Subject: Wall-climbing robot for our steel structure experiments

Hello,

Our research group tries out inspection and cutting methods on girders, tanks and large pipes. We need a magnetic wall-climbing robot on four spherical wheels to carry our tools. We and our partner institutes will build about 20 a year, and our technicians must be able to open, adjust and repair it with ordinary tools. Think of a middle-priced instrument: cost matters, but staying on the wall matters more.

It must climb vertical plate at 150 mm/s or more with 5 kg of tool and tether, and turn on the spot there. The steel is thick and clean but sometimes slippery: please count on a friction of 0.15 and keep a holding margin of 1.3. All four wheels must stay on pipes down to 500 mm in diameter, at any heading. It must also drive straight over the square outside edges of box girders.

To pass between stiffeners it may be 600 mm wide, 350 mm long and 250 mm high at most. One person lifts it into place, so without a tool it should stay under 13 kg.

If the power fails it must stay where it is, and one person must then be able to free it from the steel by hand. We want a stop button on the robot as well as the operator's own. A safety line with an EN 362 karabiner may snatch at it with 750 N, straight to the rear. Someone may press on its roof or its button with 250 N.

Tools bolt to an ISO 9409-1-50-4-M6 face at the rear and need 24 V and RS-485 beside it. The tether brings 24 V, Ethernet and our two stop loops; the supply gives 200 W in steady work and 20 A for short peaks. The operator needs a camera view ahead. Expect drips, spray and air up to 40 °C.

Kind regards

**Design reasoning**

**What the wall asks**

I plan for 10 kg, but the pieces add up to about 11.4 kg, so loads use 11.4 + 5 = 16.4 kg, or 161 N.

- Holding: at a friction of 0.15 and a margin of 1.3, the wheels together need 161 × 1.3 / 0.15 = 1,400 N of pull.
- Climbing: 161 N × 0.06 m / 4 = 2.4 N m at each wheel.
- Turning on the spot is harder than climbing (decision 4).

**Decisions**

1. **The magnets go inside the wheels.** A magnet under the belly loses on a square edge. With 120 mm spheres 190 mm apart, the edge rises to 60 + 95 − 60√2 = 70 mm between them, so a belly magnet would hang that far from flat plate. Inside a sphere the gap at the point of contact stays the same on any shape. It is 60 − 56.7 = 3.3 mm: 2.5 mm of aluminium shell and 0.8 mm of room. A bought Halbach arc of three N52 segments should pull 400 to 460 N through it, an estimate still to be tested.

2. **Each magnet turns about two axes, one of them driven.** On a 500 mm pipe the farthest wheel is √(136² + 95²) = 166 mm from the middle, so its magnet leans by at most arcsin(166/310) = 32°. The side swing is passive and has ±40°. Pitch could be passive too, but then four magnets would have to be torn off the steel with at least 1,600 N. A motor turns them away instead. The stainless pitch shaft carries 460 N between bearings 43.5 and 54.5 mm from the wheel's middle. At its 10 mm shoulder this gives 204 N × 45.5 mm = 9.3 N m, or 95 MPa. The pull closes inside the wheel and never loads the wheel bearings.

3. **Two rockers and a balance lever replace springs.** Diagonally on the pipe, the two wheels of one side differ in height by 45 mm, and the other side's differ the opposite way. A rigid frame would lift a wheel, and springs with that travel would spend magnet pull on their own force. Each rocker therefore turns on one shaft through the centre frame. Cranks, tie rods and a lever make the two turn opposite ways. The pipe asks arcsin(45/190) = 14° of the ±20°. At the stop, two drives at their peak of 12 N m can put 24 N m on a rocker: 1,000 N at 24 mm radius. The frame's wall meets the 8 mm stop pin 19 mm from its socket and bends it to 380 MPa, so it is a hardened dowel.

4. **It steers by the difference in speed between its sides.** Steering each wheel would avoid scrubbing, but four more gearmotors of 0.38 kg bring 11.4 kg to 12.9 kg before any brackets. In a skid turn the drive carries sin(arctan(95/136)) = 0.57 of the friction. On a wall at a friction of 0.45 that is 0.57 × 0.45 × 450 + 40 = 155 N, or 9.3 N m for an average wheel. At 0.6 and 460 N of pull it is 11.9 N m.

5. **The motors lie across the rockers, high between the wheels.** The drive unit is 110 mm long and the sphere has 94 mm inside, so it cannot go in there. In line with the axle it would end 198 + 110 = 308 mm from the middle, making the robot 616 mm wide. Belts let the motors lie between the rocker's plates, at 129 mm (wheels) and 163 mm (magnets).

| Axis | Needed | Given |
|---|---|---|
| Wheel | 2.4 N m climbing, 9.3 to 11.9 turning | 0.030 × 166 × 0.70 × 30/18 × 0.95 = 5.5 N m, peak 12 |
| Magnet pitch | 3.7 N m to turn off the steel | 0.026 × 166 × 0.70 × 24/18 × 0.95 = 3.8 N m, peak 5 |

   At 12 N m the 15 mm wheel belt pulls 12 / 0.0239 = 500 N, and it is rated for 570. Drawn to 120 N a span, its slack side hangs loose above 240 N, or 5.7 N m, and may jump teeth in a turn: a higher tension, and what it puts on the bearings, must be worked out before release. A bridge bears the free ends of both drive shafts, so that each wheel belt pulls between two bearings. Two motors share a carrier, which slides 3 mm down to fit the belts and 1.5 mm up to tighten them.

6. **The belly is arched.** Its lowest point over the edge's path is a rod end at 110 − 27 − 9 = 74 mm, 4 mm above the edge.

7. **Without power it holds, and a spanner frees it.** Spring brakes of 0.1 N m act through 277:1, far above the 2.4 N m that gravity asks, and the magnets stay by their own pull. Each pitch shaft ends in a 7 mm hexagon outside the encoder. With a 110 mm spanner, 3.7 N m takes 34 N, plus the gearhead's drag.

8. **No wire enters a sphere.** Motors and encoders all stand on the rockers, so there are no slip rings. The encoders on the pitch shafts are capacitive, because the magnets would disturb magnetic ones. The leads that cross a pivot are tied close to its axis on one side and to the drip shield on the other, with a free loop of 80 or 100 mm between. Two relays in series cut the motor rail when either stop loop opens.

**Making 20 a year**

No piece earns a mould or a die at this number.

- Rocker plates, 8 mm 6061: laser blanks, with the bearing seats bored in one set-up so that the axles line up.
- Centre frame, pivot housings, motor carriers and bridges, 6061: milled from stock.
- Shell halves, hubs and pulleys, 7075: turned, most of them then milled. The shell's seam is a tongue and groove, so that each edge bears the other as it rolls over the steel.
- Decks, caps and tray, 5052 sheet: laser cut. The stop bracket is also bent.
- Covers, encoder housings, camera mount and drip shield, PA12: printed from powder.
- Bought: 8 gearmotors, 8 belts, 32 bearings, 4 encoders, magnet arcs, rod ends, computer, camera, stop button and sockets.

**Order of assembly**

1. Glue and screw each magnet arc to its holder, and pin the holder to the pitch shaft.
2. Slide on both hubs with their bearings, and close the shell halves round them in sealant.
3. Fit bearings, spacer rods and pivot housing to the inner plate; stand two wheels in it and close it with the outer plate.
4. Fit pulleys, magnet motors and belts, then the encoder housings.
5. Slide both rockers onto the frame's shaft, link the tie rods, and fit the drive motors, belts and bridges.
6. Fit boards, decks, camera and button; tie the leads and rock to both stops.
7. Set the magnet encoders' zero on flat steel, then screw on the covers.

For service, four screws free each cover. Each pair of belts is tightened by one jack screw, with the carrier's four screws within reach.

**Check against the brief**

- Size: met without steering, about 511 × 310 × 221 mm.
- Mass under 13 kg: met by estimate without steering, 11.4 kg; to be weighed.
- Holding margin 1.3: 4 × 400 × 0.15 / 161 = 1.49 by calculation, and 240 / 177 = 1.36 if steering brings the load to 13 + 5 = 18 kg; the pull is to be tested.
- Speed: met, 0.06 m at 190°/s gives 199 mm/s.
- Turning on a wall: missed, on slippery steel most of all. On rougher steel the drives are strong enough up to a friction of about 0.5, if the belts don't jump (decision 5), but within the peak rating only, so turns must be short. At 0.6 an average wheel takes 11.9 of 12 N m, and the lower wheels, which the robot's weight presses on harder, take more: to be tested. The wheels scrub with the same friction that holds the weight, so the robot creeps down as it turns. When it points sideways on slippery steel, the two wheels that scrub downward hold it up with at most 2 × 0.15 × 460 = 138 N, but the two that scrub upward press it down as hard, which leaves nothing for its 161 N until it sinks. Rougher steel raises both forces alike; how far it creeps is to be tested. The motor drivers may reach about 130 °C in a turn; to be tested.
- 500 mm pipe: the angles are met, 32° of 40° at the magnets and 14° of 20° at the rockers. The steel curves away beside the point of contact, so the magnets pull less than on plate; whether they keep the 1,400 N is to be tested.
- Square edge: 4 mm clear; the pull while a wheel rounds the edge is to be tested.
- Power failure: held by brakes and magnets. Release by hand is to be tested; its motor has almost no continuous margin, 3.8 against 3.7 N m.
- Safety line: met. If the weakest strip, 3.8 × 6 mm over the stop pin's slot, takes it all, 750/22.8 + 750 × 1.9/14.4 = 132 MPa, and 6061-T6 yields at 240. The eye is 20 mm wide.
- 250 N on the button: met, 81 MPa in the bracket beside the hole (250 × 89/4 over 68.5 mm³), where 5052-H32 bears 160. On the roof: to be tested.
- Supply: met. Climbing while all magnets turn takes 4 × (0.6 + 0.8) A × 24 V = 134 W, plus about 20 W for brakes and electronics, which leaves about 45 W for a tool. At their limits the eight motors take 15.7 A, under 20 A but over the robot's own 15 A fuse, so during a skid turn the computer must drive the magnets one at a time. That takes 4 × 2.9 + 1.03 = 12.6 A, or 13.5 A with brakes and electronics, and leaves 1.5 A for a tool.
- Tool face, 24 V, RS-485, Ethernet, stop loops, stop button and camera: met.
- Drips, spray and 40 °C: to be tested. The underside is open, so dirt can reach the belts from below.
- Repair with ordinary tools: met outside the spheres, apart from pressed bearings. The spheres are bedded in sealant and the magnets glued, so work inside them is to be tested.
- Cost: not costed; made and bought pieces must be priced before release.

**Sinking while it turns**

Decision 4 must be reversed before release: each wheel has to be steered, together with its motors and belts, so that it rolls round the turn instead of scrubbing. The model that follows still has the unsteered wheels; one steering motor for each rocker brings 11.4 kg to 12.2 kg, and whether the pivots and links fit into the other 0.8 kg and the brief's size must still be checked.

design.py (build123d, millimetres) builds the pieces and their assembly, and ends with product, the parts list, where each made piece names the folder of its shop programs. Its other words: bodies: what moves as one, the first standing still; joins: how the copies of a body hold; joints: a tree, each at 0 in the pose drawn; stops: copies that meet at the end of a range; loops: pins that close a linkage; couples: gears, screws, belts and cables; rolls: how it runs on the floor; cables: drawn only; order: each copy with the way it comes from, and how far; show: about six seconds of the product at work; along: threaded on before the wire is fixed; carries: the load of its use; yearly: how many are made in a year; spec: the ratings, loads, sizes and flows of such a product; drives: what moves each axis; tools: tool points with their payload. Part 1 of 3:

FILE: design.py
"""Magnetic wall-climbing robot: two rockers on a centre frame, four spherical wheels, a gimballed magnet in each.

x runs along the axles and -y is forward. Sizes called u are measured along an axle from the centre of its sphere.
"""
import math
from functools import cache

from build123d import *


# Skeleton
BALL_R, WHEEL_X = 60, 136
WHEEL_Y = 95  # half the wheelbase
PIVOT_Z, ROCK = 110, 20  # height and travel of the rockers' pivot
SWING = 40  # side swing of a magnet
BELLY = 75  # under the middle: a square outside edge rises to 70 between the wheels
SEAM_TURN = {"right front": -19, "right rear": 40, "left front": 70, "left rear": 40}

# Screws and bearings. Every screw is set with medium thread locker, and bedded in sealant where it enters a sphere.
PITCH = {2.5: 0.45, 3: 0.5, 4: 0.7, 5: 0.8, 6: 1}
CLEAR = {2.5: 2.9, 3: 3.4, 4: 4.5, 5: 5.5}
CAP_HEAD = {2.5: (4.5, 2.5, 2), 3: (5.5, 3, 2.5), 4: (7, 4, 3), 5: (8.5, 5, 4)}  # ISO 4762: across, high, key
BUTTON_HEAD = {3: (5.7, 1.65, 2), 4: (7.6, 2.2, 2.5), 5: (9.5, 2.75, 3)}  # ISO 7380
SUNK_HEAD, FLANGED_HEAD = (6.72, 1.86, 2), (9.4, 0.8)  # ISO 10642 M3; the flange of ISO 7380-2 M4
B6804, B688, B6902, B696 = (20, 32, 7, 23.8), (8, 16, 5, 10.6), (15, 28, 7, 19.2), (6, 15, 5, 8.9)  # bore, outside, width, inner ring
B696_FLANGE = (17, 1.2)
LEAD, TIGHT, SEAT_TIGHT = 0.3, 0.02, 0.012  # lead-in chamfer; interference of a pressed pin, and of a bearing in an N7 seat

# Shell: two like halves that meet in a plane through the axle
FLAT, FLAT_WALL, SHELL_WALL, SHELL_FILLET = 50, 3, 2.5, 8
SHELL_BORE, HUB_CIRCLE = 22, 28
LAP_H, LAP_GROOVE, LAP_PLAY, LAP_ARC = 0.6, 1, 0.03, 46  # tongue and groove: each edge bears the other as the seam rolls over the steel
LAP_LIP, LAP_LEAD = 1, 0.2  # the groove's outer lip runs on the steel, and is the thicker one
LAP_R = BALL_R - LAP_LIP - LAP_GROOVE / 2
ROOM_R, ROOM_U = BALL_R - SHELL_WALL, FLAT - FLAT_WALL

# Hubs and pitch shaft
HUB_D, HUB_U, PLATE_U, PLATE_T, PULLEY_U = 36, 41, 54, 8, 66.5
END_FLOAT = 0.2  # of a wheel, and of a pitch shaft, between its bearings
PILOT_D, HUB_BORE, STUB_D = SHELL_BORE - 0.1, 13, 14
SEAL = (8, 14, 4)  # DIN 3760 lip seal
DRIVE_BELT_W, MAGNET_BELT_W = 15, 9
WHEEL_PULLEY_W, PITCH_PULLEY_W, BOSS_D, BOSS_L = DRIVE_BELT_W + 2, MAGNET_BELT_W + 2, 16, 6
STUB_END, IDLE_END = PULLEY_U + WHEEL_PULLEY_W - 0.5, PLATE_U + PLATE_T
DRIVE_HUB_STEPS = [(HUB_D, ROOM_U), (PILOT_D, PLATE_U - END_FLOAT / 2), (B6804[0], PULLEY_U), (STUB_D - 0.02, STUB_END)]  # diameter, up to u
IDLE_HUB_STEPS = [*DRIVE_HUB_STEPS[:2], (B6804[0], IDLE_END)]
DRIVE_HUB_BORES = [(B688[1] - SEAT_TIGHT, HUB_U + B688[2]), (HUB_BORE, HUB_U + B688[2] + 3)]
IDLE_BEARING_U = IDLE_END - SEAL[2] - 1 - B688[2]  # close under the pitch pulley, to take the belt's pull
IDLE_HUB_BORES = [(B688[1] + 1, IDLE_BEARING_U), (B688[1] - SEAT_TIGHT, IDLE_BEARING_U + B688[2]), (HUB_BORE, IDLE_END - SEAL[2]), (SEAL[1], IDLE_END)]
SHAFT_D, BLOCK_D, BLOCK_U, SHAFT_END = 10, 16, 9, 102
BLOCK_FLAT, BLOCK_BOSS, BLOCK_BOSS_D = 5.7, 6.5, 8.4
RELEASE_HEX = 7  # stands out of the encoder: without power a ring spanner turns the magnet off the steel, with 45 N at 110 mm
ENCODER_U = PULLEY_U + PITCH_PULLEY_W + BOSS_L
SHAFT_START = -HUB_U - B688[2]
PITCH_SHAFT_STEPS = [(B688[0], -HUB_U + END_FLOAT), (SHAFT_D, -BLOCK_U), (BLOCK_D, BLOCK_U), (SHAFT_D, IDLE_BEARING_U),
                     (B688[0], IDLE_BEARING_U + B688[2] + 0.5), (B688[0] - 0.02, SHAFT_END)]
WHEEL_KEY, PITCH_KEY = (5, 14, 3, 2.3), (2, 10, 1.2, 1)  # DIN 6885: side, length, depth in shaft, depth in hub
WHEEL_KEY_U, PITCH_KEY_U = PULLEY_U + 8, PULLEY_U + 6
WASHER_D, WASHER_T, END_THREAD = 18, 2, 12

# Magnet gimbal
# A Halbach arc pulls 400 to 460 N through 3.3 mm. Four hold 16 kg on a wall 1.5 times at a friction of 0.15; turning one off takes up to 3.7 N m.
MAGNET_R, MAGNET_W, MAGNET_ARC, MAGNET_SEAT, MAGNET_HEAD = 56.7, 35, 30, 32, 50
# Under that load the seam and the shaft give 0.1 each; with the shaft's end float, 0.4 is left between arc and shell.
MAGNET_LIP, MAGNET_PLAY = 1.5, 0.1  # the arc straddles its holder
MAGNET_BEVEL, BEVEL_U = SWING + 2, ROOM_U - 1.5  # swung to its metal stop, a bevel lies parallel to the shell's flat
HOLDER_W, EAR_T, EAR_TOP, HOLDER_R, MAGNET_THREAD = 22, 5, 11, 3.5, 8
EAR_Y = BLOCK_BOSS + 0.05 + B696_FLANGE[1]
BUMPER_X, BUMPER_D, BUMPER_TIP, BUMPER_H = 7, 6, 5, 2  # pressed in by 0.5, they let the holder's edge meet the shaft
FORK_DEPTH = round(BUMPER_H + (SHAFT_D / 2 + (BUMPER_X + BUMPER_TIP / 2) * math.sin(math.radians(SWING))) / math.cos(math.radians(SWING)), 2)
PIN_L = 24

# Belt drives, HTD 5M
# The motors lie high, clear of the magnets: 0.02 T reach them in any corner, and 0.08 T if a magnet is turned straight at them.
BELT_PITCH, BELT_BACK, PITCH_LINE, GROOVE_W, GROOVE_DEPTH = 5, 1.7, 0.57, 3.2, 2.2
MOTOR_TEETH, MOTOR_Y, PULLEY_FLANGE = 18, 20, (33, 1)
AXLE_TEETH, BELT_LENGTH, BELT_W = {"Drive": 30, "Magnet": 24}, {"Drive": 325, "Magnet": 360}, {"Drive": DRIVE_BELT_W, "Magnet": MAGNET_BELT_W}
PULLEY_R = {z: round(z * BELT_PITCH / math.tau - PITCH_LINE, 2) for z in (MOTOR_TEETH, *AXLE_TEETH.values())}
BELT_RUN = {kind: BELT_LENGTH[kind] - BELT_PITCH * (MOTOR_TEETH + z) / 2 for kind, z in AXLE_TEETH.items()}
CENTRES = {kind: (run + math.sqrt(run ** 2 - 8 * (PULLEY_R[AXLE_TEETH[kind]] - PULLEY_R[MOTOR_TEETH]) ** 2)) / 4 for kind, run in BELT_RUN.items()}
MOTOR_Z = {kind: round(BALL_R + math.sqrt(centres ** 2 - (WHEEL_Y - MOTOR_Y) ** 2), 2) for kind, centres in CENTRES.items()}
LIGHTENING = (29, 6, 8)  # holes in the wheel pulley: circle, count, diameter
GEARHEAD_D, GEARHEAD_L, MOTOR_D, MOTOR_L, BRAKE_L, TACHO_L = 32, 40, 26, 42, 16, 12
MOTOR_PILOT, PILOT_H, MOTOR_CIRCLE, MOTOR_SHAFT, MOTOR_SHAFT_L = 20, 1, 26, 8, {"Drive": 29, "Magnet": 18}
MOTOR_KEY = {"Drive": (3, 16, 1.8, 1.4), "Magnet": (3, 10, 1.8, 1.4)}  # a size over the table's, as high-torque gearheads have them
MOTOR_U = PLATE_U + PLATE_T
MOTOR_PULLEY_Z = PULLEY_U - MOTOR_U  # from the gearhead's face

# Motor carrier and bridge
# Two motors stand on one carrier, which slides on the plate. A jack screw draws it up; it floats sideways until both belts are equally tight.
CARRIER_T, SHAFT_HOLE, SLACKEN, TAKE_UP, SIDE_FLOAT = 3, 12, 3, 1.5, 0.5
CARRIER_SCREWS = [(side * y, z) for y, z in ((13, 24), (39, -21)) for side in (-1, 1)]  # from between the motors; clear of pulleys and belts
CARRIER_SIDE = [(19, -19, 8), (33, -28, 5), (46, -28, 6), (39, 9, 16), (18, 33, 5)]
WAIST_R, WAIST_W, WAIST_END, RIB_TOP = 17.5, 11, 14, 22  # the carrier's rib between the gearheads, and the bridge's wall between the pulleys
JACK_THREAD, JACK_BAR = 8, (RIB_TOP + 2, RIB_TOP + 10)  # the plate's bar over the carrier's rib
BRIDGE_SCREWS, BRIDGE_W, BRIDGE_T, BRIDGE_LIP_D = [(0, -8), (0, 8)], 22, 6, 13
BRIDGE_H = MOTOR_PULLEY_Z + WHEEL_PULLEY_W + PULLEY_FLANGE[1] + 1 - CARRIER_T

# Rocker
INNER_X, OUTER_X = WHEEL_X - PLATE_U - PLATE_T, WHEEL_X + PLATE_U + PLATE_T
PLATE_NOSE, DECK_Z, DECK_T, SHEET = 22, 134, 3, 2
DECK_TOP = DECK_Z + DECK_T
DECK_SCREW_Y, DECK_THREAD, TOWER_Y = (55, 77), 10, 47
PLATE_SIDE = [(14, BELLY, 20), (70, BALL_R - PLATE_NOSE, 20), (WHEEL_Y + PLATE_NOSE, BALL_R - PLATE_NOSE, 20), (WHEEL_Y + PLATE_NOSE, 78, 6),
              (DECK_SCREW_Y[1] + 6, DECK_Z, 3), (TOWER_Y, DECK_Z, 1)]  # y, z, corner radius
TOWER = [(43, 13, 14), (19, JACK_BAR[1], 8)]  # round the motors, from their height
PLATE_WINDOW = {"Magnet": [(26, 78, 4), (71, 48, 4), (71, 89, 8), (100, 89, 3), (83, 116, 4), (52, 115, 6), (42, 126, 4), (26, 134, 4)],  # inner plate
                "Drive": [(12, 87, 4), (72, 47, 4), (74, 81, 14), (101, 87, 3), (83, 116, 4), (48, 115, 4), (46, 99, 8), (12, 98, 4)]}  # outer plate
WHEEL_LIP_D = 29
SPACERS, SPACER_D, SPACER_SEAT = [(-66, 124), (0, BELLY + 7), (66, 124)], 12, (8, 2)
SPACER_END = PLATE_U + SPACER_SEAT[1] - 0.2
SPACER_STEPS = [(SPACER_SEAT[0] - 0.05, -PLATE_U), (SPACER_D, PLATE_U), (SPACER_SEAT[0] - 0.05, SPACER_END)]
HOUSING_X, HOUSING_W, HOUSING_R, HOUSING_BOLT, HOUSING_LIP, HOUSING_LIP_D, SPIGOT_D = 40, 42, 6, 15, 2, 25, 32
HOUSING_L, HOUSING_THREAD = INNER_X - HOUSING_X, 9
CRANK, CRANK_ROOT, CRANK_TIP, CRANK_END, CRANK_T = 27, 20, 10, 33.5, 16
ROD_RELIEF = (24, 1)  # in the housing's lower corners, for the rod end's shank
STOP_R, STOP_PIN, STOP_PIN_L, STOP_SOCKET, STOP_LUG = 24, 8, 36, 12, 31.5
SLEEVE_L = HOUSING_L + PLATE_T - HOUSING_LIP - 2 * B6902[2]
INNER_SLEEVE, OUTER_SLEEVE = (18, B6902[0] + 0.1), (B6902[1] - 0.1, HOUSING_LIP_D)
PIVOT_D, PIVOT_END = 20, INNER_X + PLATE_T - 0.3

GUARD_X, GUARD_Y, GUARD_Z, GUARD_ROOM = (-20.5, 8), (-25, -8), (4, 23), 21.5  # from the axle, at the inner plate's face
GUARD_WALL, GUARD_WALL_R, GUARD_POST, GUARD_SCREW_Z = (-22.5, -18.5), 18.5, 26, 11
GUARD_RISE = math.degrees(math.atan2(MOTOR_Z["Magnet"] - BALL_R, WHEEL_Y - MOTOR_Y))  # its post stands inside the belt
ENCODER_D, ENCODER_L, ENCODER_EARS, ENCODER_SOCKET = 23, 9.5, 14.5, 9
ENCODER_PLUG = (6.5, 12, 5.5)  # high, long, thick: it lies along its lead, clear of a 200 radius pipe at any heading
ENCODER_PLUG_R = RELEASE_HEX + ENCODER_PLUG[0] / 2  # its middle, under the axle; the release spanner's ring passes over it

# Centre frame and balance linkage
FRAME_W, FRAME_Y, FRAME_Z = 48, (-34, 50), (BELLY + 5, 126)
TUB_W, TUB_Y, TUB_FLOOR, TUB_R = 36, (-30, 42), FRAME_Z[0] + 3, 8.5
TONGUE_TOP, FIN_T, FIN_WINDOW = FRAME_Z[0] + 8, 8, ((68, 107), (22, 22), 6)  # the window's centre, size and corner radius
FRONT_NOTCH = (24, 90)  # width, floor
SOCKET_Z, SOCKET_DEPTH = 111, 11  # of the two sockets in the tub's rear wall
TETHER_X, TETHER_THREAD, TOOL_SOCKET_X, TOOL_SOCKET_THREAD = -8.5, (20, 1.5), 9.5, (10, 0.75)
PLUG_THREAD, PLUG_NOSE, PLUG_L = (16, 1), (11, 5), 46  # coupling thread; keyed nose: diameter, length
STOP_SLOT = STOP_PIN + 0.4
STOP_ARC = ROCK - math.degrees((STOP_SLOT - STOP_PIN) / 2 / STOP_R)
STOP_SLOT_DEPTH = FRAME_W / 2 - (HOUSING_X + STOP_SOCKET - STOP_PIN_L) + 0.5
# The tool face looks to the rear. ISO 9409-1-50-4-M6: four M6 and a 6 H7 pin hole on a 50 circle, round a 31.5 H7 recess
TOOL_Y, TOOL_Z, APRON_T, APRON_Z = 122, 68, 10, (43, 99)
TOOL_CIRCLE, TOOL_THREAD, TOOL_DOWEL, TOOL_RECESS = 50, 9, (6, 7), (31.5, 6)
EYE_D, EYE_RIM, EYE_CHAMFER = 20, 9, 1.5  # for the safety line's karabiner, EN 362
EYE_Y = TOOL_Y - EYE_D / 2 - EYE_RIM
WALL_X = (FRAME_W + TUB_W) / 4
TRAY_SCREWS, TRAY_THREAD = [(x, y) for x in (-WALL_X, WALL_X) for y in (-12, 36)], 6
# The left end screw clamps the frame's left wall between the shaft's shoulder and the spacer.
PIVOT_STEPS = [(B6902[0] - 0.02, -TUB_W / 2), (PIVOT_D - 0.02, HOUSING_X + HOUSING_LIP), (B6902[0] - 0.02, PIVOT_END)]
PIVOT_SPACER_L = HOUSING_X + HOUSING_LIP - FRAME_W / 2
ROD_BALL_W, ROD_END_L, LEVER_Y, LEVER_W, LEVER_T = 8, 27, 70, 16, 8
LEVER_ARM, ROD_Z = HOUSING_X - ROD_BALL_W / 2, PIVOT_Z - CRANK
BUSH, LEVER_HUB = (10, 12, 18), 20  # bore, outside, flange
LEVER_POST = (BUSH[0] - 0.03, CLEAR[5], LEVER_T + 2.4)  # two flanges and 0.4 of end play

# Decks, brackets and boards
POST_X, POST_Y, POST_D = (49, 224), (71, 62), 12
POSTS = [(x, side * y) for x, y in zip(POST_X, POST_Y) for side in (-1, 1)]
RIB_Y, RIB_T, RIB_Z = (-33, 35), 3, 190
DECK_X, DECK_Y, DECK_TONGUE = (72, 202), (TOWER_Y + 1.5, 84), ((92, 180), (40, 114.5))  # the tongue carries the driver board and keeps the wheel's spray off it
DRIVER_Y, DRIVER_SIZE, DRIVER_HOLES = 74, (80, 84), [(x, y) for x in (-29, 36) for y in (-38, 38)]  # the board's X lies along y
STANDOFF_L, STANDOFF_HOLE, BOARD_T, BOARD_R = 8, 4.2, 1.6, 3
DRIVER_SOCKETS = {"harness": (-26, 0), "drive": (-12, 35), "magnet": (18, 35), "encoder": (-34, 20)}  # the last three also at -y
H_BRIDGE_AT = (-4, 10)  # from its motor's socket: along the edge, and inward
GAP_PAD = (25, 16, 6)  # under each wheel's H-bridge, squeezed between board and deck, which takes the heat
GAP_PADS = [(DRIVER_SOCKETS["drive"][0] + end * H_BRIDGE_AT[0], end * (DRIVER_SOCKETS["drive"][1] - H_BRIDGE_AT[1])) for end in (-1, 1)]
POWER_Y, POWER_SIZE = 15, (74, 100)
COMPUTER_Y, COMPUTER_HOLES, PILLAR_L = 20.5, [(x, y) for x in (-24.5, 24.5) for y in (1.5, 59.5)], 20  # Raspberry Pi pattern, 49 x 58
POWER_SOCKETS = {"inlet": (-16, -50), "remote": (17.5, -50), "tool": (-37, -30), "harness": (32.5, 35), "stop": (32.5, 12), "computer": (0, 50)}  # harness also at -x
TRAY_SIZE = (66, 100)
SHIELD_W, SHIELD_T, SHIELD_LIP = 58, 1.5, 3
SHIELD_Z = FRAME_Z[1] + STANDOFF_L + 2 * (BOARD_T + PILLAR_L)
SHIELD_SIDE = [(-74.5, 128, 0), (-68.5, 149, 30), (-41, SHIELD_Z, 30), (67, SHIELD_Z, 8), (77.5, 160, 10), (77.5, 129, 0)]  # its inside: y, z, corner radius
BEND_R, FOOT_L = 3, 18
STOP_Y, STOP_BRACKET, STOP_ROOF, STOP_PANEL_HOLE = DECK_SCREW_Y[1], (92, 52, 24), (78, 68), 22.3  # span, height, depth of the legs; IEC 60947-5-1 panel hole
CAMERA_AT, CAMERA_SIZE, CAMERA_FOOT, LENS_Z = (WHEEL_X, -57, 175), (94, 24, 26), 2, -2
CAMERA_NOSE, CAMERA_LEAD_Y = (64, 3, 21), 5
MOUNT_W, MOUNT_Y, MOUNT_TOP, MOUNT_WALL, MOUNT_LEG_X = 100, (-12, 14), 61, 2, 32  # the mount behind the window, from the camera's axis and the deck
MOUNT_SHELF = CAMERA_AT[2] - CAMERA_SIZE[2] / 2 - CAMERA_FOOT - DECK_TOP

# Leads across the pivots
# Each is tied to a lug of the drip shield and, close to the axis, to the pivot housing. Between its ties it lies in a free loop that rolls as the rocker turns.
HARNESS_D, THIN_LEAD_D = 6, 3.5  # flexing grade; the thin ones serve stop button and camera
HARNESS_LOOP, CAMERA_LOOP = 100, 80  # length of lead from tie to tie
TIE_BAND, TIE_SLOT, TIE_HEAD = (2.5, 1), (3, 1.4), (4, 4.5, 3.5)
TIE_SEAT, TIE_SEAT_R, TIE_BRIDGE = (10, 8), 2.5, 1.5  # across and along the lead; its edges; the wall over the slot
ANCHOR_H, ANCHOR_FOOT, ANCHOR_REACH, ANCHOR_THREAD = 5, 1.5, 11, 6  # the reach is from its screw to its tie
ANCHOR_IN, ANCHOR_OFF = 6, 11  # its screw, from the housing's inboard face and from the middle of the side
LUG_H, HARNESS_LUG, CAMERA_LUG = 11, (33, 14), (29, -64, 136)
TIED = {"Right harness": (((HARNESS_D - TIE_SEAT[0]) / 2, HARNESS_D), ((TIE_SEAT[0] - THIN_LEAD_D) / 2, THIN_LEAD_D)),  # with the stop button's lead
        "Left harness": ((0, HARNESS_D),), "Camera": ((0, THIN_LEAD_D),)}  # place across the seat, diameter

# Covers
WALL = 2.5
SEAM, SEAM_R, EDGE_R, FLANGE = 2, 5, 6, 9
COVER_LEAN = (1, -0.02, 0.02)  # the section's normal: roof and front fall away a little toward the seam
COVER_SIDE = [(-51, 203, 7), (118, 212, 8), (131, 35, 26), (-120, 35, 20), (-132, 66, 32)]  # y, z, corner radius
COVER_FRONT = [(SEAM, 0, 0), (247, 0, 0), (256, 131, 18), (220, 156, 24), (214, 240, 0), (SEAM, 240, 0)]  # x, z, corner radius
SHOULDER_FALL = 4
SIDE_ARCH = [(-112, 22, 0), (-64, 50, 60), (-14, 90, 50), (52, 88, 22), (54, 22, 0)]
UNDERSIDE_X, UNDERSIDE_FRONT = 242, -121.5  # the opening runs out through the rear wall, which ends at full thickness, level with the axles
CHIN, CHIN_R = [(-10, -102), (45, -113), (100, -115)], 16
CHIN_EDGE = [(0, 70, 0), (18, 68, 20), (52, 86, 60), (81, 89, 0)]
ARCH_X = (79, 198)
BROW_AT, BROW_R, BROW_BLEND, BROW_FOOT = (140, 84, 71), 73, 10, 96
LIP_AT, LIP = (0, -131, 118), [(ARCH_X[0], -6, 0), (102, -14, 12), (142, 1, 55), (181, -12, 14), (ARCH_X[1], -4, 0)]
HOOD_W, HOOD_SIDE = 108, [(-84, 215, 0), (-30, 215, 0), (-30, 155, 0), (-70, 155, 0)]
WINDOW_W, WINDOW_Z, STOP_HOLE = 99, (166, 199), 46
TETHER_ARCH = (50, 180)  # half width and top

UP = (Align.CENTER, Align.CENTER, Align.MIN)
DOWN = (Align.CENTER, Align.CENTER, Align.MAX)


# ---------------------------------------------------------------- sketches and features

def polar(r, degrees):
    return r * math.cos(math.radians(degrees)), r * math.sin(math.radians(degrees))


def circle_of(diameter, count, first=0, centre=(0, 0)):
    return [(centre[0] + x, centre[1] + y) for x, y in (polar(diameter / 2, first + k * 360 / count) for k in range(count))]


def both(y, z):
    return [(-y, z), (y, z)]


def mirrored(corners):
    return [(-u, v, r) for u, v, r in reversed(corners)]


def outline(corners):
    """A polygon of (u, v, corner radius), as a sketch."""
    with BuildSketch() as s:
        Polygon(*[c[:2] for c in corners], align=None)
        for u, v, r in corners:
            if r:
                fillet(s.vertices().sort_by_distance((u, v, 0))[0], r)
    face = s.sketch.face()
    return Sketch([face if face.normal_at().Z > 0 else -face])


def inset(sketch, by):
    with BuildSketch() as s:
        add(sketch)
        if by:
            offset(amount=-by, kind=Kind.INTERSECTION)
    return s.sketch


def stepped(start, steps, inside=False, blind=False):
    """Corners (r, z) of a stepped shaft or bore, with a lead-in on every edge that stands out."""
    way, corners = 1 if inside else -1, []
    for k, (d, end) in enumerate(steps):
        proud = [not 0 <= n < len(steps) or (steps[n][0] - d) * way > 2.5 * LEAD for n in (k - 1, k + 1)]
        corners += [(d / 2 + way * LEAD, start), (d / 2, start + LEAD)] if proud[0] else [(d / 2, start)]
        corners += [(d / 2, end - LEAD), (d / 2 + way * LEAD, end)] if proud[1] and not (blind and k == len(steps) - 1) else [(d / 2, end)]
        start = end
    return corners


def half_section(corners):
    """The sketch between the Z axis and those corners (r, z), to revolve."""
    with BuildSketch(Plane.XZ) as s:
        Polygon((0, corners[0][1]), *corners, (0, corners[-1][1]), align=None)
    return s.sketch


def core_depth(d, depth):
    return depth + 3 * PITCH[d]


def tapped(d, depth):
    """A blind thread at each current place, with the core hole below it."""
    Cylinder(d / 2, depth, align=DOWN, mode=Mode.SUBTRACT)
    Cylinder((d - PITCH[d]) / 2, core_depth(d, depth), align=DOWN, mode=Mode.SUBTRACT)


def seat(d, depth):
    """A bore with a lead-in at each current place."""
    Cylinder(d / 2, depth, align=DOWN, mode=Mode.SUBTRACT)
    Cone(d / 2, d / 2 + LEAD, LEAD, align=DOWN, mode=Mode.SUBTRACT)


def tie_seat(height):
    """A block under z = 0: a lead lies along Y on its rounded back, and the tie passes through the slot."""
    half = [(TIE_SEAT[1] / 2, -height, 0), (TIE_SEAT[1] / 2, 0, TIE_SEAT_R)]
    with BuildPart() as p:
        extrude(Plane.YZ * outline(half + mirrored(half)), amount=TIE_SEAT[0] / 2, both=True)
        with Locations((0, 0, -TIE_BRIDGE)):
            Box(TIE_SEAT[0], *TIE_SLOT, align=DOWN, mode=Mode.SUBTRACT)
    return p.part


def facing(at, normal):
    return Plane(origin=at, z_dir=normal).location


def creases(part):
    """The edges at which two faces meet at an angle."""
    sides = {}
    for face in part.faces():
        for edge in face.edges():
            sides.setdefault(edge, []).append(face)
    return ShapeList(e for e, f in sides.items() if len(f) == 2 and f[0].normal_at(e @ 0.5).dot(f[1].normal_at(e @ 0.5)) < 0.97)


# ---------------------------------------------------------------- covers

SECTION = Plane(origin=(0, 0, 0), x_dir=(-COVER_LEAN[1], 1, 0), z_dir=COVER_LEAN).offset(-20)


@cache
def cover_body(t):
    """The right cover as a solid, t inside its skin."""
    with BuildPart() as p:
        with BuildSketch(SECTION):
            add(inset(outline(COVER_SIDE), t))
        extrude(amount=300)
        with BuildSketch(Plane.XZ.rotated((-SHOULDER_FALL, 0, 0))):
            add(inset(outline(COVER_FRONT), t))
        extrude(amount=200, both=True, mode=Mode.INTERSECT)
        fillet([e for e in creases(p.part) if e.center().X > WHEEL_X], EDGE_R - t)
        chin = [(x, y + t) for x, y in CHIN]
        with BuildSketch():  # the upright chin between seam and wheel
            with BuildLine():
                ThreePointArc(*chin)
                Polyline(chin[2], (chin[2][0], -160), (chin[0][0], -160), chin[0])
            make_face()
        extrude(amount=DECK_Z, mode=Mode.SUBTRACT)
        fillet(creases(p.part).sort_by_distance((*chin[1], BROW_FOOT))[0], CHIN_R - t)
        fillet([e for e in creases(p.part) if e.bounding_box().max.X < SEAM + t + 0.1], SEAM_R - t)
    return p.part


@cache
def brows(t):
    """The flared arches over both wheels, blended into the wall."""
    with BuildPart() as p:
        for y, z in both(*BROW_AT[1:]):
            centre = Vector(BROW_AT[0], y, z)
            wall = Plane(cover_body(0).faces().filter_by(GeomType.PLANE).sort_by_distance((centre.X, 1.2 * y, DECK_Z + 10))[0])
            r, blend, height = BROW_R - t, BROW_BLEND + t, (wall.origin - centre).dot(wall.z_dir) - t - 0.1
            rise = math.degrees(math.asin((height + blend) / (r + blend)))
            foot, downhill = polar(r + blend, rise)[0], wall.z_dir.cross(Vector(-y, 0, 0))
            with BuildSketch(Plane(centre, x_dir=downhill, z_dir=downhill.cross(wall.z_dir))):
                with BuildLine():
                    RadiusArc((0, r), polar(r, rise), r)
                    RadiusArc(polar(r, rise), (foot, height), -blend)
                    Polyline((foot, height), (foot - 8, height - 8), (0, height - 8), (0, r))
                make_face()
            revolve(axis=Axis(centre, wall.z_dir))
        split(bisect_by=Plane.XY.offset(BROW_FOOT - 4 * t))
    return p.part


@cache
def hood(t):
    with BuildPart() as p:
        with BuildSketch(Plane.YZ.offset(WHEEL_X)):
            add(inset(outline(HOOD_SIDE), t))
        extrude(amount=HOOD_W / 2 - t, both=True)
        split(bisect_by=Plane(cover_body(t).faces().filter_by(GeomType.PLANE).sort_by(Axis.Z)[-1]), keep=Keep.BOTTOM)
        if not t:
            fillet([e for e in p.edges() if e.center().Y < -40 and e.center().Z > WINDOW_Z[0]], 2)
    return p.part


@cache
def cover_posts():
    with BuildPart() as p:
        with Locations(*[(x, y, DECK_TOP) for x, y in POSTS]):
            Cylinder(POST_D / 2, 90, align=UP)
        x, front = POSTS[0]
        with BuildSketch(Plane.XY.offset(RIB_Z)):  # ribs under the roof
            with Locations((x, front)):
                Rectangle(RIB_T, 200, align=(Align.CENTER, Align.MIN))
            with Locations(*[(x, y) for y in RIB_Y]):
                Rectangle(200, RIB_T, align=(Align.MIN, Align.CENTER))
        extrude(amount=40)
        add(cover_body(WALL / 2), mode=Mode.INTERSECT)
        with Locations(*[facing((x, y, DECK_TOP), (0, 0, -1)) for x, y in POSTS]):
            Cylinder(2.5, 8, align=DOWN, mode=Mode.SUBTRACT)  # for an M4 heat-set insert
    return p.part


@cache
def cover_shell(hooded):
    with BuildPart() as room:
        add(cover_body(WALL))
        add(brows(WALL))
        if hooded:
            add(hood(WALL))
    with BuildPart() as seam_side:
        with BuildSketch(SECTION):
            add(inset(outline(COVER_SIDE), FLANGE))
        extrude(amount=32)
        split(bisect_by=Plane.XZ.offset(-CHIN[0][1] - FLANGE + 3), keep=Keep.BOTTOM)
    with BuildPart() as p:
        add(cover_body(0))
        add(brows(0))
        if hooded:
            add(hood(0))
        add(room.part, mode=Mode.SUBTRACT)
        add(seam_side.part, mode=Mode.SUBTRACT)
        with BuildSketch():  # the open underside
            with Locations((0, UNDERSIDE_FRONT)):
                Rectangle(UNDERSIDE_X, 300, align=(Align.MIN, Align.MIN))
        extrude(amount=BALL_R, mode=Mode.SUBTRACT)
        with BuildSketch(Plane.YZ.offset(UNDERSIDE_X - 12)):  # the arch between the lobes
            add(outline(SIDE_ARCH))
        extrude(amount=40, mode=Mode.SUBTRACT)
        with BuildSketch(Plane.XZ):  # the chin's edge and the wheel openings
            add(outline([*CHIN_EDGE, (CHIN_EDGE[-1][0], 0, 0), (0, 0, 0)]))
            with Locations((ARCH_X[0], 0)):
                Rectangle(ARCH_X[1] - ARCH_X[0], BROW_FOOT + 1, align=(Align.MIN, Align.MIN))
        extrude(amount=200, both=True, mode=Mode.SUBTRACT)
        with BuildSketch(Plane(origin=LIP_AT, x_dir=(1, 0, 0), z_dir=(0, -1, 1))):  # the wave in the brows' lips
            add(outline([*LIP, (ARCH_X[1], -40, 0), (ARCH_X[0], -40, 0)]))
        mirror(extrude(amount=32, both=True, mode=Mode.SUBTRACT), Plane.XZ, mode=Mode.SUBTRACT)
        with BuildSketch(Plane.XZ.offset(-WHEEL_Y)):  # way out for tool, tether and safety line
            RectangleRounded(2 * TETHER_ARCH[0], 2 * TETHER_ARCH[1], 12)
        extrude(amount=-50, mode=Mode.SUBTRACT)
        add(cover_posts())
        if hooded:
            with BuildSketch(Plane.XZ.offset(60)):
                with Locations((WHEEL_X, sum(WINDOW_Z) / 2)):
                    RectangleRounded(WINDOW_W, WINDOW_Z[1] - WINDOW_Z[0], 2)
            extrude(amount=40, mode=Mode.SUBTRACT)
            with Locations((WHEEL_X, STOP_Y, COVER_SIDE[1][1])):
                Cylinder(STOP_HOLE / 2, 20, mode=Mode.SUBTRACT)
    return p.part


def make_cover_right():
    return cover_shell(True)


@cache
def make_cover_left():
    with BuildPart() as p:
        add(mirror(cover_shell(False), Plane.YZ, mode=Mode.PRIVATE))
    return p.part


@cache
def make_encoder_housing_a():
    """Guards the pitch pulley and carries the encoder. Origin: on the axle, in the inner plate's inboard face."""
    with BuildPart() as p:
        with Locations((GUARD_X[0], GUARD_Y[0], GUARD_Z[0])):
            Box(*(b - a for a, b in (GUARD_X, GUARD_Y, GUARD_Z)), align=(Align.MIN,) * 3)
        fillet(p.edges(), 1.2)
        with BuildSketch(Plane.YZ):  # the plate's nose
            with Locations((-PLATE_NOSE, 0)):
                Rectangle(30, 60, align=(Align.MIN, Align.CENTER))
        extrude(amount=20, mode=Mode.SUBTRACT)
        with BuildSketch(Plane.YZ):  # room for pulley and belt
            SlotCenterPoint(polar(GUARD_POST, GUARD_RISE), (0, 0), 2 * GUARD_ROOM)
        extrude(amount=GUARD_WALL[1], mode=Mode.SUBTRACT)
        with BuildSketch(Plane.YZ.offset(GUARD_WALL[0])):
            Circle(GUARD_WALL_R)
            SlotCenterPoint(polar(GUARD_POST / 2, GUARD_RISE), (0, 0), 10)
            Circle(BOSS_D / 2 + 1, mode=Mode.SUBTRACT)
        extrude(amount=GUARD_WALL[1] - GUARD_WALL[0])
        with Locations(facing((0, *polar(GUARD_POST, GUARD_RISE)), (1, 0, 0))):
            Cylinder(4, -GUARD_WALL[0], align=DOWN)
            Hole(CLEAR[3] / 2)
        with Locations(*[facing((GUARD_WALL[0], y, 0), (-1, 0, 0)) for y in (-ENCODER_EARS, ENCODER_EARS)]):
            Cylinder(2, 4, align=DOWN, mode=Mode.SUBTRACT)  # for an M3 heat-set insert
        with Locations(facing((PLATE_T / 2, GUARD_Y[0], GUARD_SCREW_Z), (0, -1, 0))):
            Cylinder(CLEAR[3] / 2, 5, align=DOWN, mode=Mode.SUBTRACT)
        with BuildSketch(Plane.XZ.offset(-GUARD_Y[0])):  # the shallow panel in its face
            with Locations((-7, 16)):
                RectangleRounded(14, 9, 1)
        extrude(amount=-0.8, mode=Mode.SUBTRACT)
    return p.part


@cache
def make_encoder_housing_b():
    with BuildPart() as p:
        add(mirror(make_encoder_housing_a(), Plane.XZ, mode=Mode.PRIVATE))
    return p.part


# ---------------------------------------------------------------- wheel

def seam_arc(middle, half, width):
    with BuildSketch() as s:
        SlotArc(Edge.make_circle(LAP_R, start_angle=middle - half, end_angle=middle + half), width)
    return s.sketch


def lap_tongue():
    return seam_arc(90, LAP_ARC, LAP_GROOVE - LAP_PLAY)


@cache
def make_shell_half():
    """Axle along X, dome toward -Z. The tongue on one side enters the groove of the other half."""
    with BuildPart() as p:
        with BuildSketch() as room:
            Circle(ROOM_R)
            Rectangle(2 * ROOM_U, 2 * BALL_R, mode=Mode.INTERSECT)
            fillet([v for v in room.vertices() if abs(v.Y) > 1], SHELL_FILLET)
            outer = Circle(BALL_R, mode=Mode.PRIVATE) & Rectangle(2 * FLAT, 3 * BALL_R, mode=Mode.PRIVATE)
            add(outer - room.sketch_local, mode=Mode.REPLACE)
            with Locations((0, -SHELL_BORE / 2)):
                Rectangle(3 * BALL_R, BALL_R, align=(Align.CENTER, Align.MAX), mode=Mode.INTERSECT)
        revolve(axis=Axis.X, revolution_arc=180)
        extrude(lap_tongue(), amount=LAP_H)
        chamfer(p.edges().group_by(Axis.Z)[-1], LAP_LEAD)
        extrude(seam_arc(270, LAP_ARC + 1, LAP_GROOVE), amount=-LAP_H - 0.1, mode=Mode.SUBTRACT)
        with Locations(*[facing((0, y, z), (1, 0, 0)) for y, z in circle_of(HUB_CIRCLE, 6, 30) if z < 0]):
            Hole(CLEAR[3] / 2)
    return p.part


def hub_threads():
    with Locations(*[(x, y, ROOM_U) for x, y in circle_of(HUB_CIRCLE, 6)]):
        Cylinder(1.5, ROOM_U - HUB_U, align=DOWN, mode=Mode.SUBTRACT)


def keyseat(shaft, key, u):
    """A keyway on the +Y side of a shaft along Z."""
    with BuildSketch(Plane(origin=(0, shaft / 2 - key[2], u), x_dir=(0, 0, 1), z_dir=(0, 1, 0))) as s:
        SlotOverall(key[1], key[0])
    return s.sketch


@cache
def make_drive_hub():
    with BuildPart() as p:
        revolve(half_section(stepped(HUB_U, DRIVE_HUB_STEPS)), Axis.Z)
        revolve(half_section(stepped(HUB_U, DRIVE_HUB_BORES, inside=True, blind=True)), Axis.Z, mode=Mode.SUBTRACT)
        hub_threads()
        extrude(keyseat(STUB_D, WHEEL_KEY, WHEEL_KEY_U), amount=5, dir=(0, 1, 0), mode=Mode.SUBTRACT)
        with Locations((0, 0, STUB_END)):
            tapped(5, END_THREAD)
    return p.part


@cache
def make_idle_hub():
    with BuildPart() as p:
        revolve(half_section(stepped(HUB_U, IDLE_HUB_STEPS)), Axis.Z)
        revolve(half_section(stepped(HUB_U, IDLE_HUB_BORES, inside=True)), Axis.Z, mode=Mode.SUBTRACT)
        hub_threads()
    return p.part


@cache
def make_pitch_shaft():
    """+Z toward the encoder, the swing pin along Y, its set screw from +X."""
    with BuildPart() as p:
        revolve(half_section(stepped(SHAFT_START, PITCH_SHAFT_STEPS)), Axis.Z)
        for side in (-1, 1):
            with Locations(facing((0, side * BLOCK_FLAT, 0), (0, side, 0))):
                Box(3 * BLOCK_D, 3 * BLOCK_D, 5, align=UP, mode=Mode.SUBTRACT)
                Cylinder(BLOCK_BOSS_D / 2, BLOCK_BOSS - BLOCK_FLAT, align=UP)
        Cylinder(B696[0] / 2, BLOCK_D, rotation=(90, 0, 0), mode=Mode.SUBTRACT)
        Cylinder(2, BLOCK_D, rotation=(0, 90, 0), align=UP, mode=Mode.SUBTRACT)
        extrude(keyseat(B688[0], PITCH_KEY, PITCH_KEY_U), amount=3, dir=(0, 1, 0), mode=Mode.SUBTRACT)
        with BuildSketch(Plane.XY.offset(ENCODER_U + 1)):
            Circle(BLOCK_D / 2)
            RegularPolygon(RELEASE_HEX / 2, 6, major_radius=False, mode=Mode.SUBTRACT)
        extrude(amount=SHAFT_END - ENCODER_U, mode=Mode.SUBTRACT)
    return p.part


def holder_outline():
    """The holder seen along the axle: three magnet seats below, two ears above."""
    corner = MAGNET_SEAT / math.cos(math.radians(MAGNET_ARC / 2))
    half = [(*polar(corner, MAGNET_ARC / 2 - 90), 0), (*polar(corner, 1.5 * MAGNET_ARC - 90), 0), (EAR_Y + EAR_T, -12, 8),
            (EAR_Y + EAR_T, EAR_TOP, 0), (EAR_Y, EAR_TOP, 0), (EAR_Y, -FORK_DEPTH, HOLDER_R)]
    return outline(half + mirrored(half))


MAGNET_TURNS = (-MAGNET_ARC, 0, MAGNET_ARC)


@cache
def make_magnet_holder():
    with BuildPart() as p:
        with BuildSketch(Plane.YZ):
            add(holder_outline())
        extrude(amount=HOLDER_W / 2, both=True)
        with Locations(*[facing((0, side * EAR_Y, 0), (0, -side, 0)) for side in (-1, 1)]):
            seat(B696[1], EAR_T)  # H7: the bearings slip in from the fork, and the shaft keeps them there
        with Locations(*[Rot(180 + turn, 0, 0) * Pos(0, 0, MAGNET_SEAT) for turn in MAGNET_TURNS]):
            tapped(3, MAGNET_THREAD)
    return p.part


def toothed(teeth):
    """The section of an HTD 5M pulley."""
    with BuildSketch() as s:
        Circle(PULLEY_R[teeth])
        with PolarLocations(PULLEY_R[teeth] - GROOVE_DEPTH + GROOVE_W, teeth):
            SlotCenterToCenter(GROOVE_W, GROOVE_W, mode=Mode.SUBTRACT)
    return s.sketch


def keyed_bore(d, key, length):
    revolve(half_section(stepped(0, [(d, length)], inside=True)), Axis.Z, mode=Mode.SUBTRACT)
    Box(d / 2 + key[3], key[0], length, align=(Align.MIN, Align.CENTER, Align.MIN), mode=Mode.SUBTRACT)


@cache
def make_wheel_pulley():
    with BuildPart() as p:
        extrude(toothed(AXLE_TEETH["Drive"]), amount=WHEEL_PULLEY_W)
        keyed_bore(STUB_D, WHEEL_KEY, WHEEL_PULLEY_W)
        with Locations(*circle_of(*LIGHTENING[:2], 30)):
            Hole(LIGHTENING[2] / 2)
    return p.part


@cache
def make_pitch_pulley():
    with BuildPart() as p:
        extrude(toothed(AXLE_TEETH["Magnet"]), amount=PITCH_PULLEY_W)
        with Locations((0, 0, PITCH_PULLEY_W)):
            Cylinder(BOSS_D / 2, BOSS_L, align=UP)
        chamfer(p.edges().sort_by(Axis.Z)[-1], LEAD)
        keyed_bore(B688[0], PITCH_KEY, PITCH_PULLEY_W + BOSS_L)
        with Locations(facing((0, 0, PITCH_PULLEY_W + BOSS_L / 2), (0, -1, 0))):
            Cylinder(1.5, BOSS_D, align=UP, mode=Mode.SUBTRACT)
    return p.part


@cache
def sleeve(outside, bore, length):
    with BuildPart() as p:
        revolve(half_section(stepped(0, [(outside, length)])), Axis.Z)
        revolve(half_section(stepped(0, [(bore, length)], inside=True)), Axis.Z, mode=Mode.SUBTRACT)
    return p.part


def make_end_washer():
    return sleeve(WASHER_D, CLEAR[5], WASHER_T)


# ---------------------------------------------------------------- rocker

MOTORS, MOTOR_HOLES = both(MOTOR_Y, 0), circle_of(MOTOR_CIRCLE, 4, 45)
HOUSING_BOLTS = [(x, y) for x in (-HOUSING_BOLT, HOUSING_BOLT) for y in (-HOUSING_BOLT, HOUSING_BOLT)]
GUARD_POSTS = both(WHEEL_Y - polar(GUARD_POST, GUARD_RISE)[0], BALL_R + polar(GUARD_POST, GUARD_RISE)[1])
DECK_THREADS = [place for y in DECK_SCREW_Y for place in both(y, DECK_Z)]
GUARD_THREAD, KEY_HOLE = 6, 20
# A pivot housing serves both rockers: the harness takes the rear one of the two threads on top, and the camera's lead the one in the side.
ANCHOR_THREADS = [*(((x, y, ANCHOR_IN), (0, 1, 0)) for x, y in both(ANCHOR_OFF, HOUSING_W / 2)), ((-HOUSING_W / 2, ANCHOR_OFF, ANCHOR_IN), (-1, 0, 0))]


def motor_window(kind):
    """Room for two gearheads and the carrier's rib to slide; in the outer plate also the way in for the pivot's end washer and its screw."""
    side, rib, low, high = MOTOR_Y + WAIST_R, WAIST_W / 2 + 1.5, MOTOR_Z[kind] - SLACKEN - WAIST_R, MOTOR_Z[kind] + TAKE_UP + WAIST_R
    half = [(side, low, WAIST_R), (side, high, WAIST_R), (rib, high, 1), (rib, MOTOR_Z[kind] + JACK_BAR[0], 3)]
    if kind == "Drive":
        half = [(KEY_HOLE / 2, PIVOT_Z - KEY_HOLE / 2, 6), (KEY_HOLE / 2, low, 2), *half]
    return outline(half + mirrored(half))


def plate_blank(kind):
    """Arched below, with a tower in whose window the motors slide."""
    half = PLATE_SIDE + [(y, MOTOR_Z[kind] + z, r) for y, z, r in TOWER]
    with BuildSketch() as s:
        add(outline(half + mirrored(half)))
        add([outline(PLATE_WINDOW[kind]), outline(mirrored(PLATE_WINDOW[kind])), motor_window(kind)], mode=Mode.SUBTRACT)
    return s.sketch


def plate_seats(kind):
    """What both plates of a rocker have, on their wheel side. X runs lengthwise and Y is the height above the floor."""
    with Locations((0, 0, PLATE_T)):
        with Locations(*both(WHEEL_Y, BALL_R)):
            seat(B6804[1] - SEAT_TIGHT, B6804[2])
            Hole(WHEEL_LIP_D / 2)
        with Locations(*SPACERS):
            seat(*SPACER_SEAT)
            Hole(CLEAR[5] / 2)
        with Locations(*[(y, MOTOR_Z[kind] + z) for y, z in CARRIER_SCREWS]):
            Hole(2)
    with Locations(*[facing((y, z, PLATE_T / 2), (0, 1, 0)) for y, z in DECK_THREADS]):
        tapped(4, DECK_THREAD)
    with Locations(facing((0, MOTOR_Z[kind] + JACK_BAR[1], PLATE_T / 2), (0, 1, 0))):
        Cylinder(CLEAR[4] / 2, JACK_BAR[1] - JACK_BAR[0], align=DOWN, mode=Mode.SUBTRACT)


@cache
def make_inner_plate():
    with BuildPart() as p:
        extrude(plate_blank("Magnet"), amount=PLATE_T)
        plate_seats("Magnet")
        with Locations((0, PIVOT_Z, PLATE_T)):
            seat(SPIGOT_D, PLATE_T)
            with Locations(*HOUSING_BOLTS):
                Hole(CLEAR[4] / 2)
        with Locations(*GUARD_POSTS):
            Hole(1.5)
        with Locations(*[facing((y, z, PLATE_T / 2), (y, 0, 0)) for y, z in both(WHEEL_Y + PLATE_NOSE, BALL_R + GUARD_SCREW_Z)]):
            tapped(3, GUARD_THREAD)
    return p.part


@cache
def make_outer_plate():
    with BuildPart() as p:
        extrude(plate_blank("Drive"), amount=PLATE_T)
        plate_seats("Drive")
    return p.part


def waist(top):
    """A wall that stands between two gearheads or two pulleys."""
    with BuildSketch() as s:
        with Locations((0, -WAIST_END)):
            RectangleRounded(WAIST_W, WAIST_END + top, 2, align=(Align.CENTER, Align.MIN))
        with Locations(*MOTORS):
            Circle(WAIST_R, mode=Mode.SUBTRACT)
    return s.sketch


def carrier_outline():
    return outline(CARRIER_SIDE + mirrored(CARRIER_SIDE))


def carrier_slots():
    with BuildSketch() as s:
        with Locations(*[(y, z + (SLACKEN - TAKE_UP) / 2) for y, z in CARRIER_SCREWS]):
            SlotCenterToCenter(SLACKEN + TAKE_UP, 4 + 2 * SIDE_FLOAT, rotation=90)
    return s.sketch


@cache
def make_motor_carrier():
    """Origin: between the motors, in the face that slides on the plate; Y is up, and the rib reaches into the plate's window."""
    with BuildPart() as p:
        extrude(carrier_outline(), amount=CARRIER_T)
        extrude(waist(RIB_TOP), amount=-PLATE_T)
        extrude(carrier_slots(), amount=CARRIER_T, mode=Mode.SUBTRACT)
        with Locations(*[facing((y, z, 0), (0, 0, -1)) for y, z in MOTORS]):
            seat(MOTOR_PILOT, PILOT_H + 0.1)
            Hole(SHAFT_HOLE / 2)
        with Locations(*[(y, z, CARRIER_T) for y, z in MOTORS]):
            with Locations(*MOTOR_HOLES):
                CounterSinkHole(CLEAR[3] / 2, SUNK_HEAD[0] / 2, CARRIER_T, 90)
        with Locations(*BRIDGE_SCREWS):
            Hole(2)
        with Locations(facing((0, RIB_TOP, -PLATE_T / 2), (0, 1, 0))):
            tapped(4, JACK_THREAD)
    return p.part


def bridge_outline():
    end = MOTOR_Y + BRIDGE_W / 2
    half = [(WAIST_W / 2 + 2, -WAIST_END - 0.5, 10), (end, -BRIDGE_W / 2 + 1, 10), (end, BRIDGE_W / 2 - 1, 10), (WAIST_W / 2 + 2, WAIST_END + 0.5, 10)]
    return outline(half + mirrored(half))


@cache
def make_motor_bridge():
    """Stands on the carrier and bears the ends of both drive shafts, so that the belts pull between two bearings."""
    with BuildPart() as p:
        extrude(waist(WAIST_END), amount=BRIDGE_H)
        extrude(Pos(0, 0, BRIDGE_H) * bridge_outline(), amount=BRIDGE_T)
        with Locations(*[facing((y, z, BRIDGE_H), (0, 0, -1)) for y, z in MOTORS]):
            seat(B688[1] - SEAT_TIGHT, B688[2])
            Hole(BRIDGE_LIP_D / 2)
        with Locations(*BRIDGE_SCREWS):
            Hole(CLEAR[4] / 2)
    return p.part


@cache
def make_spacer_rod():
    with BuildPart() as p:
        revolve(half_section(stepped(-SPACER_END, SPACER_STEPS)), Axis.Z)
        with Locations(facing((0, 0, -SPACER_END), (0, 0, -1)), Pos(0, 0, SPACER_END)):
            tapped(5, END_THREAD)
    return p.part


def housing_outline():
    """A square with the crank below and the stop pin's lug on one side."""
    side = HOUSING_W / 2
    crank = [(side, -side, HOUSING_R), (CRANK_ROOT / 2, -side, 6.5), (CRANK_TIP / 2, -CRANK_END, 4.5)]
    lug = [(side, CRANK_ROOT / 2, 6.5), (STOP_LUG, CRANK_TIP / 2, 4.5), (STOP_LUG, -CRANK_TIP / 2, 4.5), (side, -CRANK_ROOT / 2, 6.5)]
    return outline([(side, side, HOUSING_R), *lug, *crank, *mirrored(crank), (-side, side, HOUSING_R)])

@cache
def make_pivot_housing():
    """Holds both pivot bearings; its crank points to -Y."""
    with BuildPart() as p:
        extrude(housing_outline(), amount=CRANK_T)
        with BuildSketch():
            RectangleRounded(HOUSING_W, HOUSING_W, HOUSING_R)
        extrude(amount=HOUSING_L)
        Cylinder((SPIGOT_D - 0.03) / 2, HOUSING_L + PLATE_T, align=UP)
        chamfer(p.edges().sort_by(Axis.Z)[-1], LEAD)
        with Locations((0, 0, HOUSING_L + PLATE_T)):
            seat(B6902[1], HOUSING_L + PLATE_T - HOUSING_LIP)
            Hole(HOUSING_LIP_D / 2)
        with Locations(*[(x, y, HOUSING_L) for x, y in HOUSING_BOLTS]):
            tapped(4, HOUSING_THREAD)
        with Locations((0, -CRANK)):
            Hole(2.5)
        with Locations(*both(HOUSING_W / 2, -HOUSING_W / 2)):
            Cylinder(ROD_RELIEF[0] / 2, ROD_RELIEF[1], align=UP, mode=Mode.SUBTRACT)
        with Locations(facing((STOP_R, 0, 0), (0, 0, -1))):
            seat(STOP_PIN - TIGHT, STOP_SOCKET)
        with Locations(*[facing(at, normal) for at, normal in ANCHOR_THREADS]):
            tapped(3, ANCHOR_THREAD)
    return p.part


def cap_outline():
    with BuildSketch() as s:
        RectangleRounded(HOUSING_W, HOUSING_W, HOUSING_R)
        Circle(HOUSING_LIP_D / 2, mode=Mode.SUBTRACT)
        with Locations(*HOUSING_BOLTS):
            Circle(CLEAR[4] / 2, mode=Mode.SUBTRACT)
    return s.sketch


@cache
def make_bearing_cap():
    with BuildPart() as p:
        extrude(cap_outline(), amount=SHEET)
    return p.part


def make_inner_sleeve():
    return sleeve(*INNER_SLEEVE, SLEEVE_L)


def make_outer_sleeve():
    return sleeve(*OUTER_SLEEVE, SLEEVE_L)


def make_pivot_spacer():
    return sleeve(*INNER_SLEEVE, PIVOT_SPACER_L)


STOP_FOOT_X = PLATE_U + PLATE_T / 2  # the stop bracket shares two of the deck's screws
DECK_SCREWS = [(WHEEL_X + x, y) for x in (-STOP_FOOT_X, STOP_FOOT_X) for y in DECK_SCREW_Y]
MOUNT_SCREWS = [(WHEEL_X + x, CAMERA_AT[1]) for x in (-MOUNT_LEG_X, MOUNT_LEG_X)]
DECK_STANDOFFS = [(WHEEL_X - y, DRIVER_Y + x) for x, y in DRIVER_HOLES]


def deck_blank(end, near=(), far=()):
    """A bar across both plates, with a tab for the cover at each end; the inner one clears the belt. A deck serves both rockers: on the left it lies the other way up."""
    (x0, x1), (y0, y1), tab = DECK_X, DECK_Y, POST_D / 2 + 1
    (left, right), (inner, outer) = (POST_X[0] - tab, POST_X[1] + tab), POST_Y
    corners = [(left, inner - tab + 2, 5), (x0, inner - tab + 2, 2), (x0, y0, 2), *near, (x1, y0, 6), (right, outer - tab, 6), (right, outer + tab, 6),
               (x1, y1, 6), *far, (x0, y1, 6), (left, inner + tab, 6)]
    with BuildSketch() as s:
        add(outline([(x, end * y, r) for x, y, r in corners]))
        with Locations(*[(x, end * y) for x, y in [*zip(POST_X, POST_Y), *DECK_SCREWS]]):
            Circle(CLEAR[4] / 2, mode=Mode.SUBTRACT)
    return s.sketch


def deck_outline():
    (x0, x1), (y0, y1) = DECK_TONGUE
    near = [(x0, DECK_Y[0], 2), (x0, y0, 2), (x1, y0, 2), (x1, DECK_Y[0], 2)]
    far = [(DECK_X[1] - 2, DECK_Y[1] + 6, 2), (x1 + 2, y1, 4), (x0 - 2, y1, 4), (DECK_X[0], DECK_Y[1] + 6, 2)]
    with BuildSketch() as s:
        add(deck_blank(1, near, far))
        with Locations(*DECK_STANDOFFS):
            Circle(STANDOFF_HOLE / 2, mode=Mode.SUBTRACT)
    return s.sketch


def front_deck_outline():
    with BuildSketch() as s:
        add(deck_blank(-1))
        with Locations(*MOUNT_SCREWS):
            Circle(CLEAR[3] / 2, mode=Mode.SUBTRACT)
        with Locations(CAMERA_AT[:2]):  # way in for the camera's screw
            Circle(5.5, mode=Mode.SUBTRACT)
        with Locations((WHEEL_X, 11 - DECK_Y[1])):
            SlotOverall(98, 12, mode=Mode.SUBTRACT)
    return s.sketch


@cache
def make_deck():
    with BuildPart() as p:
        extrude(deck_outline(), amount=DECK_T)
    return p.part


@cache
def make_front_deck():
    with BuildPart() as p:
        extrude(front_deck_outline(), amount=DECK_T)
    return p.part


@cache
def make_stop_bracket():
    """A bridge of sheet on two feet. Its top is a roof for the driver board, under the cover's opening."""
    span, height, depth = STOP_BRACKET
    half = [(span / 2, height, BEND_R + DECK_T), (span / 2, DECK_T, BEND_R), (span / 2 + FOOT_L, DECK_T, 0), (span / 2 + FOOT_L, 0, 0),
            (span / 2 - DECK_T, 0, BEND_R + DECK_T), (span / 2 - DECK_T, height - DECK_T, BEND_R)]
    with BuildPart() as p:
        with BuildSketch(Plane.XZ):
            add(outline(half + mirrored(half)))
        extrude(amount=depth / 2, both=True)
        with BuildSketch(Plane.XY.offset(height)):
            RectangleRounded(*STOP_ROOF, 10)
        extrude(amount=-DECK_T)
        Hole(STOP_PANEL_HOLE / 2)
        with Locations((-STOP_FOOT_X, 0), (STOP_FOOT_X, 0)):
            Hole(CLEAR[4] / 2)
    return p.part


@cache
def make_camera_mount():
    """A dark niche on two legs: it holds the camera and shuts the window off from the inside."""
    floor = MOUNT_SHELF - 3
    with BuildPart() as p:
        with Locations((0, sum(MOUNT_Y) / 2, floor)):
            Box(MOUNT_W, MOUNT_Y[1] - MOUNT_Y[0], MOUNT_TOP - floor, align=UP)
        with Locations((0, sum(MOUNT_Y) / 2 - MOUNT_WALL, MOUNT_SHELF)):
            Box(MOUNT_W - 2 * MOUNT_WALL, MOUNT_Y[1] - MOUNT_Y[0], MOUNT_TOP, align=UP, mode=Mode.SUBTRACT)
        with Locations((-MOUNT_LEG_X, 0), (MOUNT_LEG_X, 0)):
            Cone(5, 10, floor, align=UP)
            Cylinder(2, 8, align=UP, mode=Mode.SUBTRACT)  # for an M3 heat-set insert
        Hole(3.4)  # for a 1/4-20 UNC screw
        with BuildSketch(Plane.YZ):  # way out for the USB plug
            with Locations((CAMERA_LEAD_Y, CAMERA_AT[2] - DECK_TOP)):
                RectangleRounded(11, 18, 3)
        extrude(amount=-MOUNT_W, mode=Mode.SUBTRACT)
    return p.part


@cache
def bare_board(size, holes, d):
    with BuildPart() as p:
        with BuildSketch():
            RectangleRounded(*size, BOARD_R)
            with Locations(*holes):
                Circle(d / 2, mode=Mode.SUBTRACT)
        extrude(amount=BOARD_T)
    return p.part


POWER_HOLES = [(x, y - POWER_Y) for x, y in COMPUTER_HOLES] + [(x, -45) for x in (-28, 28)]


def make_driver_board():
    return bare_board(DRIVER_SIZE, tuple(DRIVER_HOLES), 3.2)


def make_power_board():
    return bare_board(POWER_SIZE, tuple(POWER_HOLES), 2.7)


SHIELD_LUGS = {"Right harness": Pos(*HARNESS_LUG, SHIELD_Z + LUG_H), "Left harness": Pos(-HARNESS_LUG[0], HARNESS_LUG[1], SHIELD_Z + LUG_H),
               "Camera": Pos(*CAMERA_LUG) * Rot(-90, 0, 0)}


def shield_side(by):
    with BuildSketch() as s:
        add(outline(SHIELD_SIDE + [(SHIELD_SIDE[-1][0], PIVOT_Z, 0), (SHIELD_SIDE[0][0], PIVOT_Z, 0)]))
        if by:
            offset(amount=by)
    return s.sketch


@cache
def make_drip_shield():
    """A gutter over computer and power board, under the seam between the covers. Lugs on its rims hold the leads that cross the pivots."""
    with BuildPart() as p:
        extrude(Plane.YZ * shield_side(SHIELD_T + SHIELD_LIP), amount=SHIELD_W / 2, both=True)
        extrude(Plane.YZ * shield_side(0), amount=SHIELD_W, both=True, mode=Mode.SUBTRACT)
        with Locations(*SHIELD_LUGS.values()):
            add(tie_seat(LUG_H))
        extrude(Plane.YZ * (shield_side(2 * SHIELD_LIP) - shield_side(SHIELD_T)), amount=SHIELD_W / 2 - SHIELD_T, both=True, mode=Mode.SUBTRACT)
        split(bisect_by=Plane.XY.offset(SHIELD_SIDE[-1][1] + 1))
        with Locations(*[(x, y, SHIELD_Z) for x, y in COMPUTER_HOLES]):
            Cylinder(CLEAR[2.5] / 2, SHIELD_T, align=UP, mode=Mode.SUBTRACT)
    return p.part


# ---------------------------------------------------------------- centre frame

TOOL_SCREWS, TOOL_PIN = circle_of(TOOL_CIRCLE, 4, 45), (0, TOOL_CIRCLE / 2)


def frame_outline():
    """Seen from the side: the tub, the eye above the tail and the apron below it."""
    (front, _), (bottom, top), apron = FRAME_Y, FRAME_Z, TOOL_Y - APRON_T
    with BuildSketch() as s:
        add(outline([(front, top, 1), (front, bottom, 3), (apron, bottom, TUB_R), (apron, APRON_Z[0], 1), (TOOL_Y, APRON_Z[0], 1), (TOOL_Y, top, 0)]))
        with Locations((EYE_Y, top)):
            Circle(EYE_D / 2 + EYE_RIM)
        fillet(s.vertices().sort_by_distance((2 * EYE_Y - TOOL_Y, top, 0))[0], TUB_R)
    return s.sketch


def tail_room():
    """Beside the fin, over tongue and apron: room for the plugs."""
    back, apron, high = FRAME_Y[1], TOOL_Y - APRON_T, FRAME_Z[1] + 40
    return outline([(back, high, TUB_R), (back, TONGUE_TOP, TUB_R), (apron, TONGUE_TOP, TUB_R), (apron, APRON_Z[1], 0),
                    (TOOL_Y + 20, APRON_Z[1], TUB_R), (TOOL_Y + 20, high, TUB_R)])
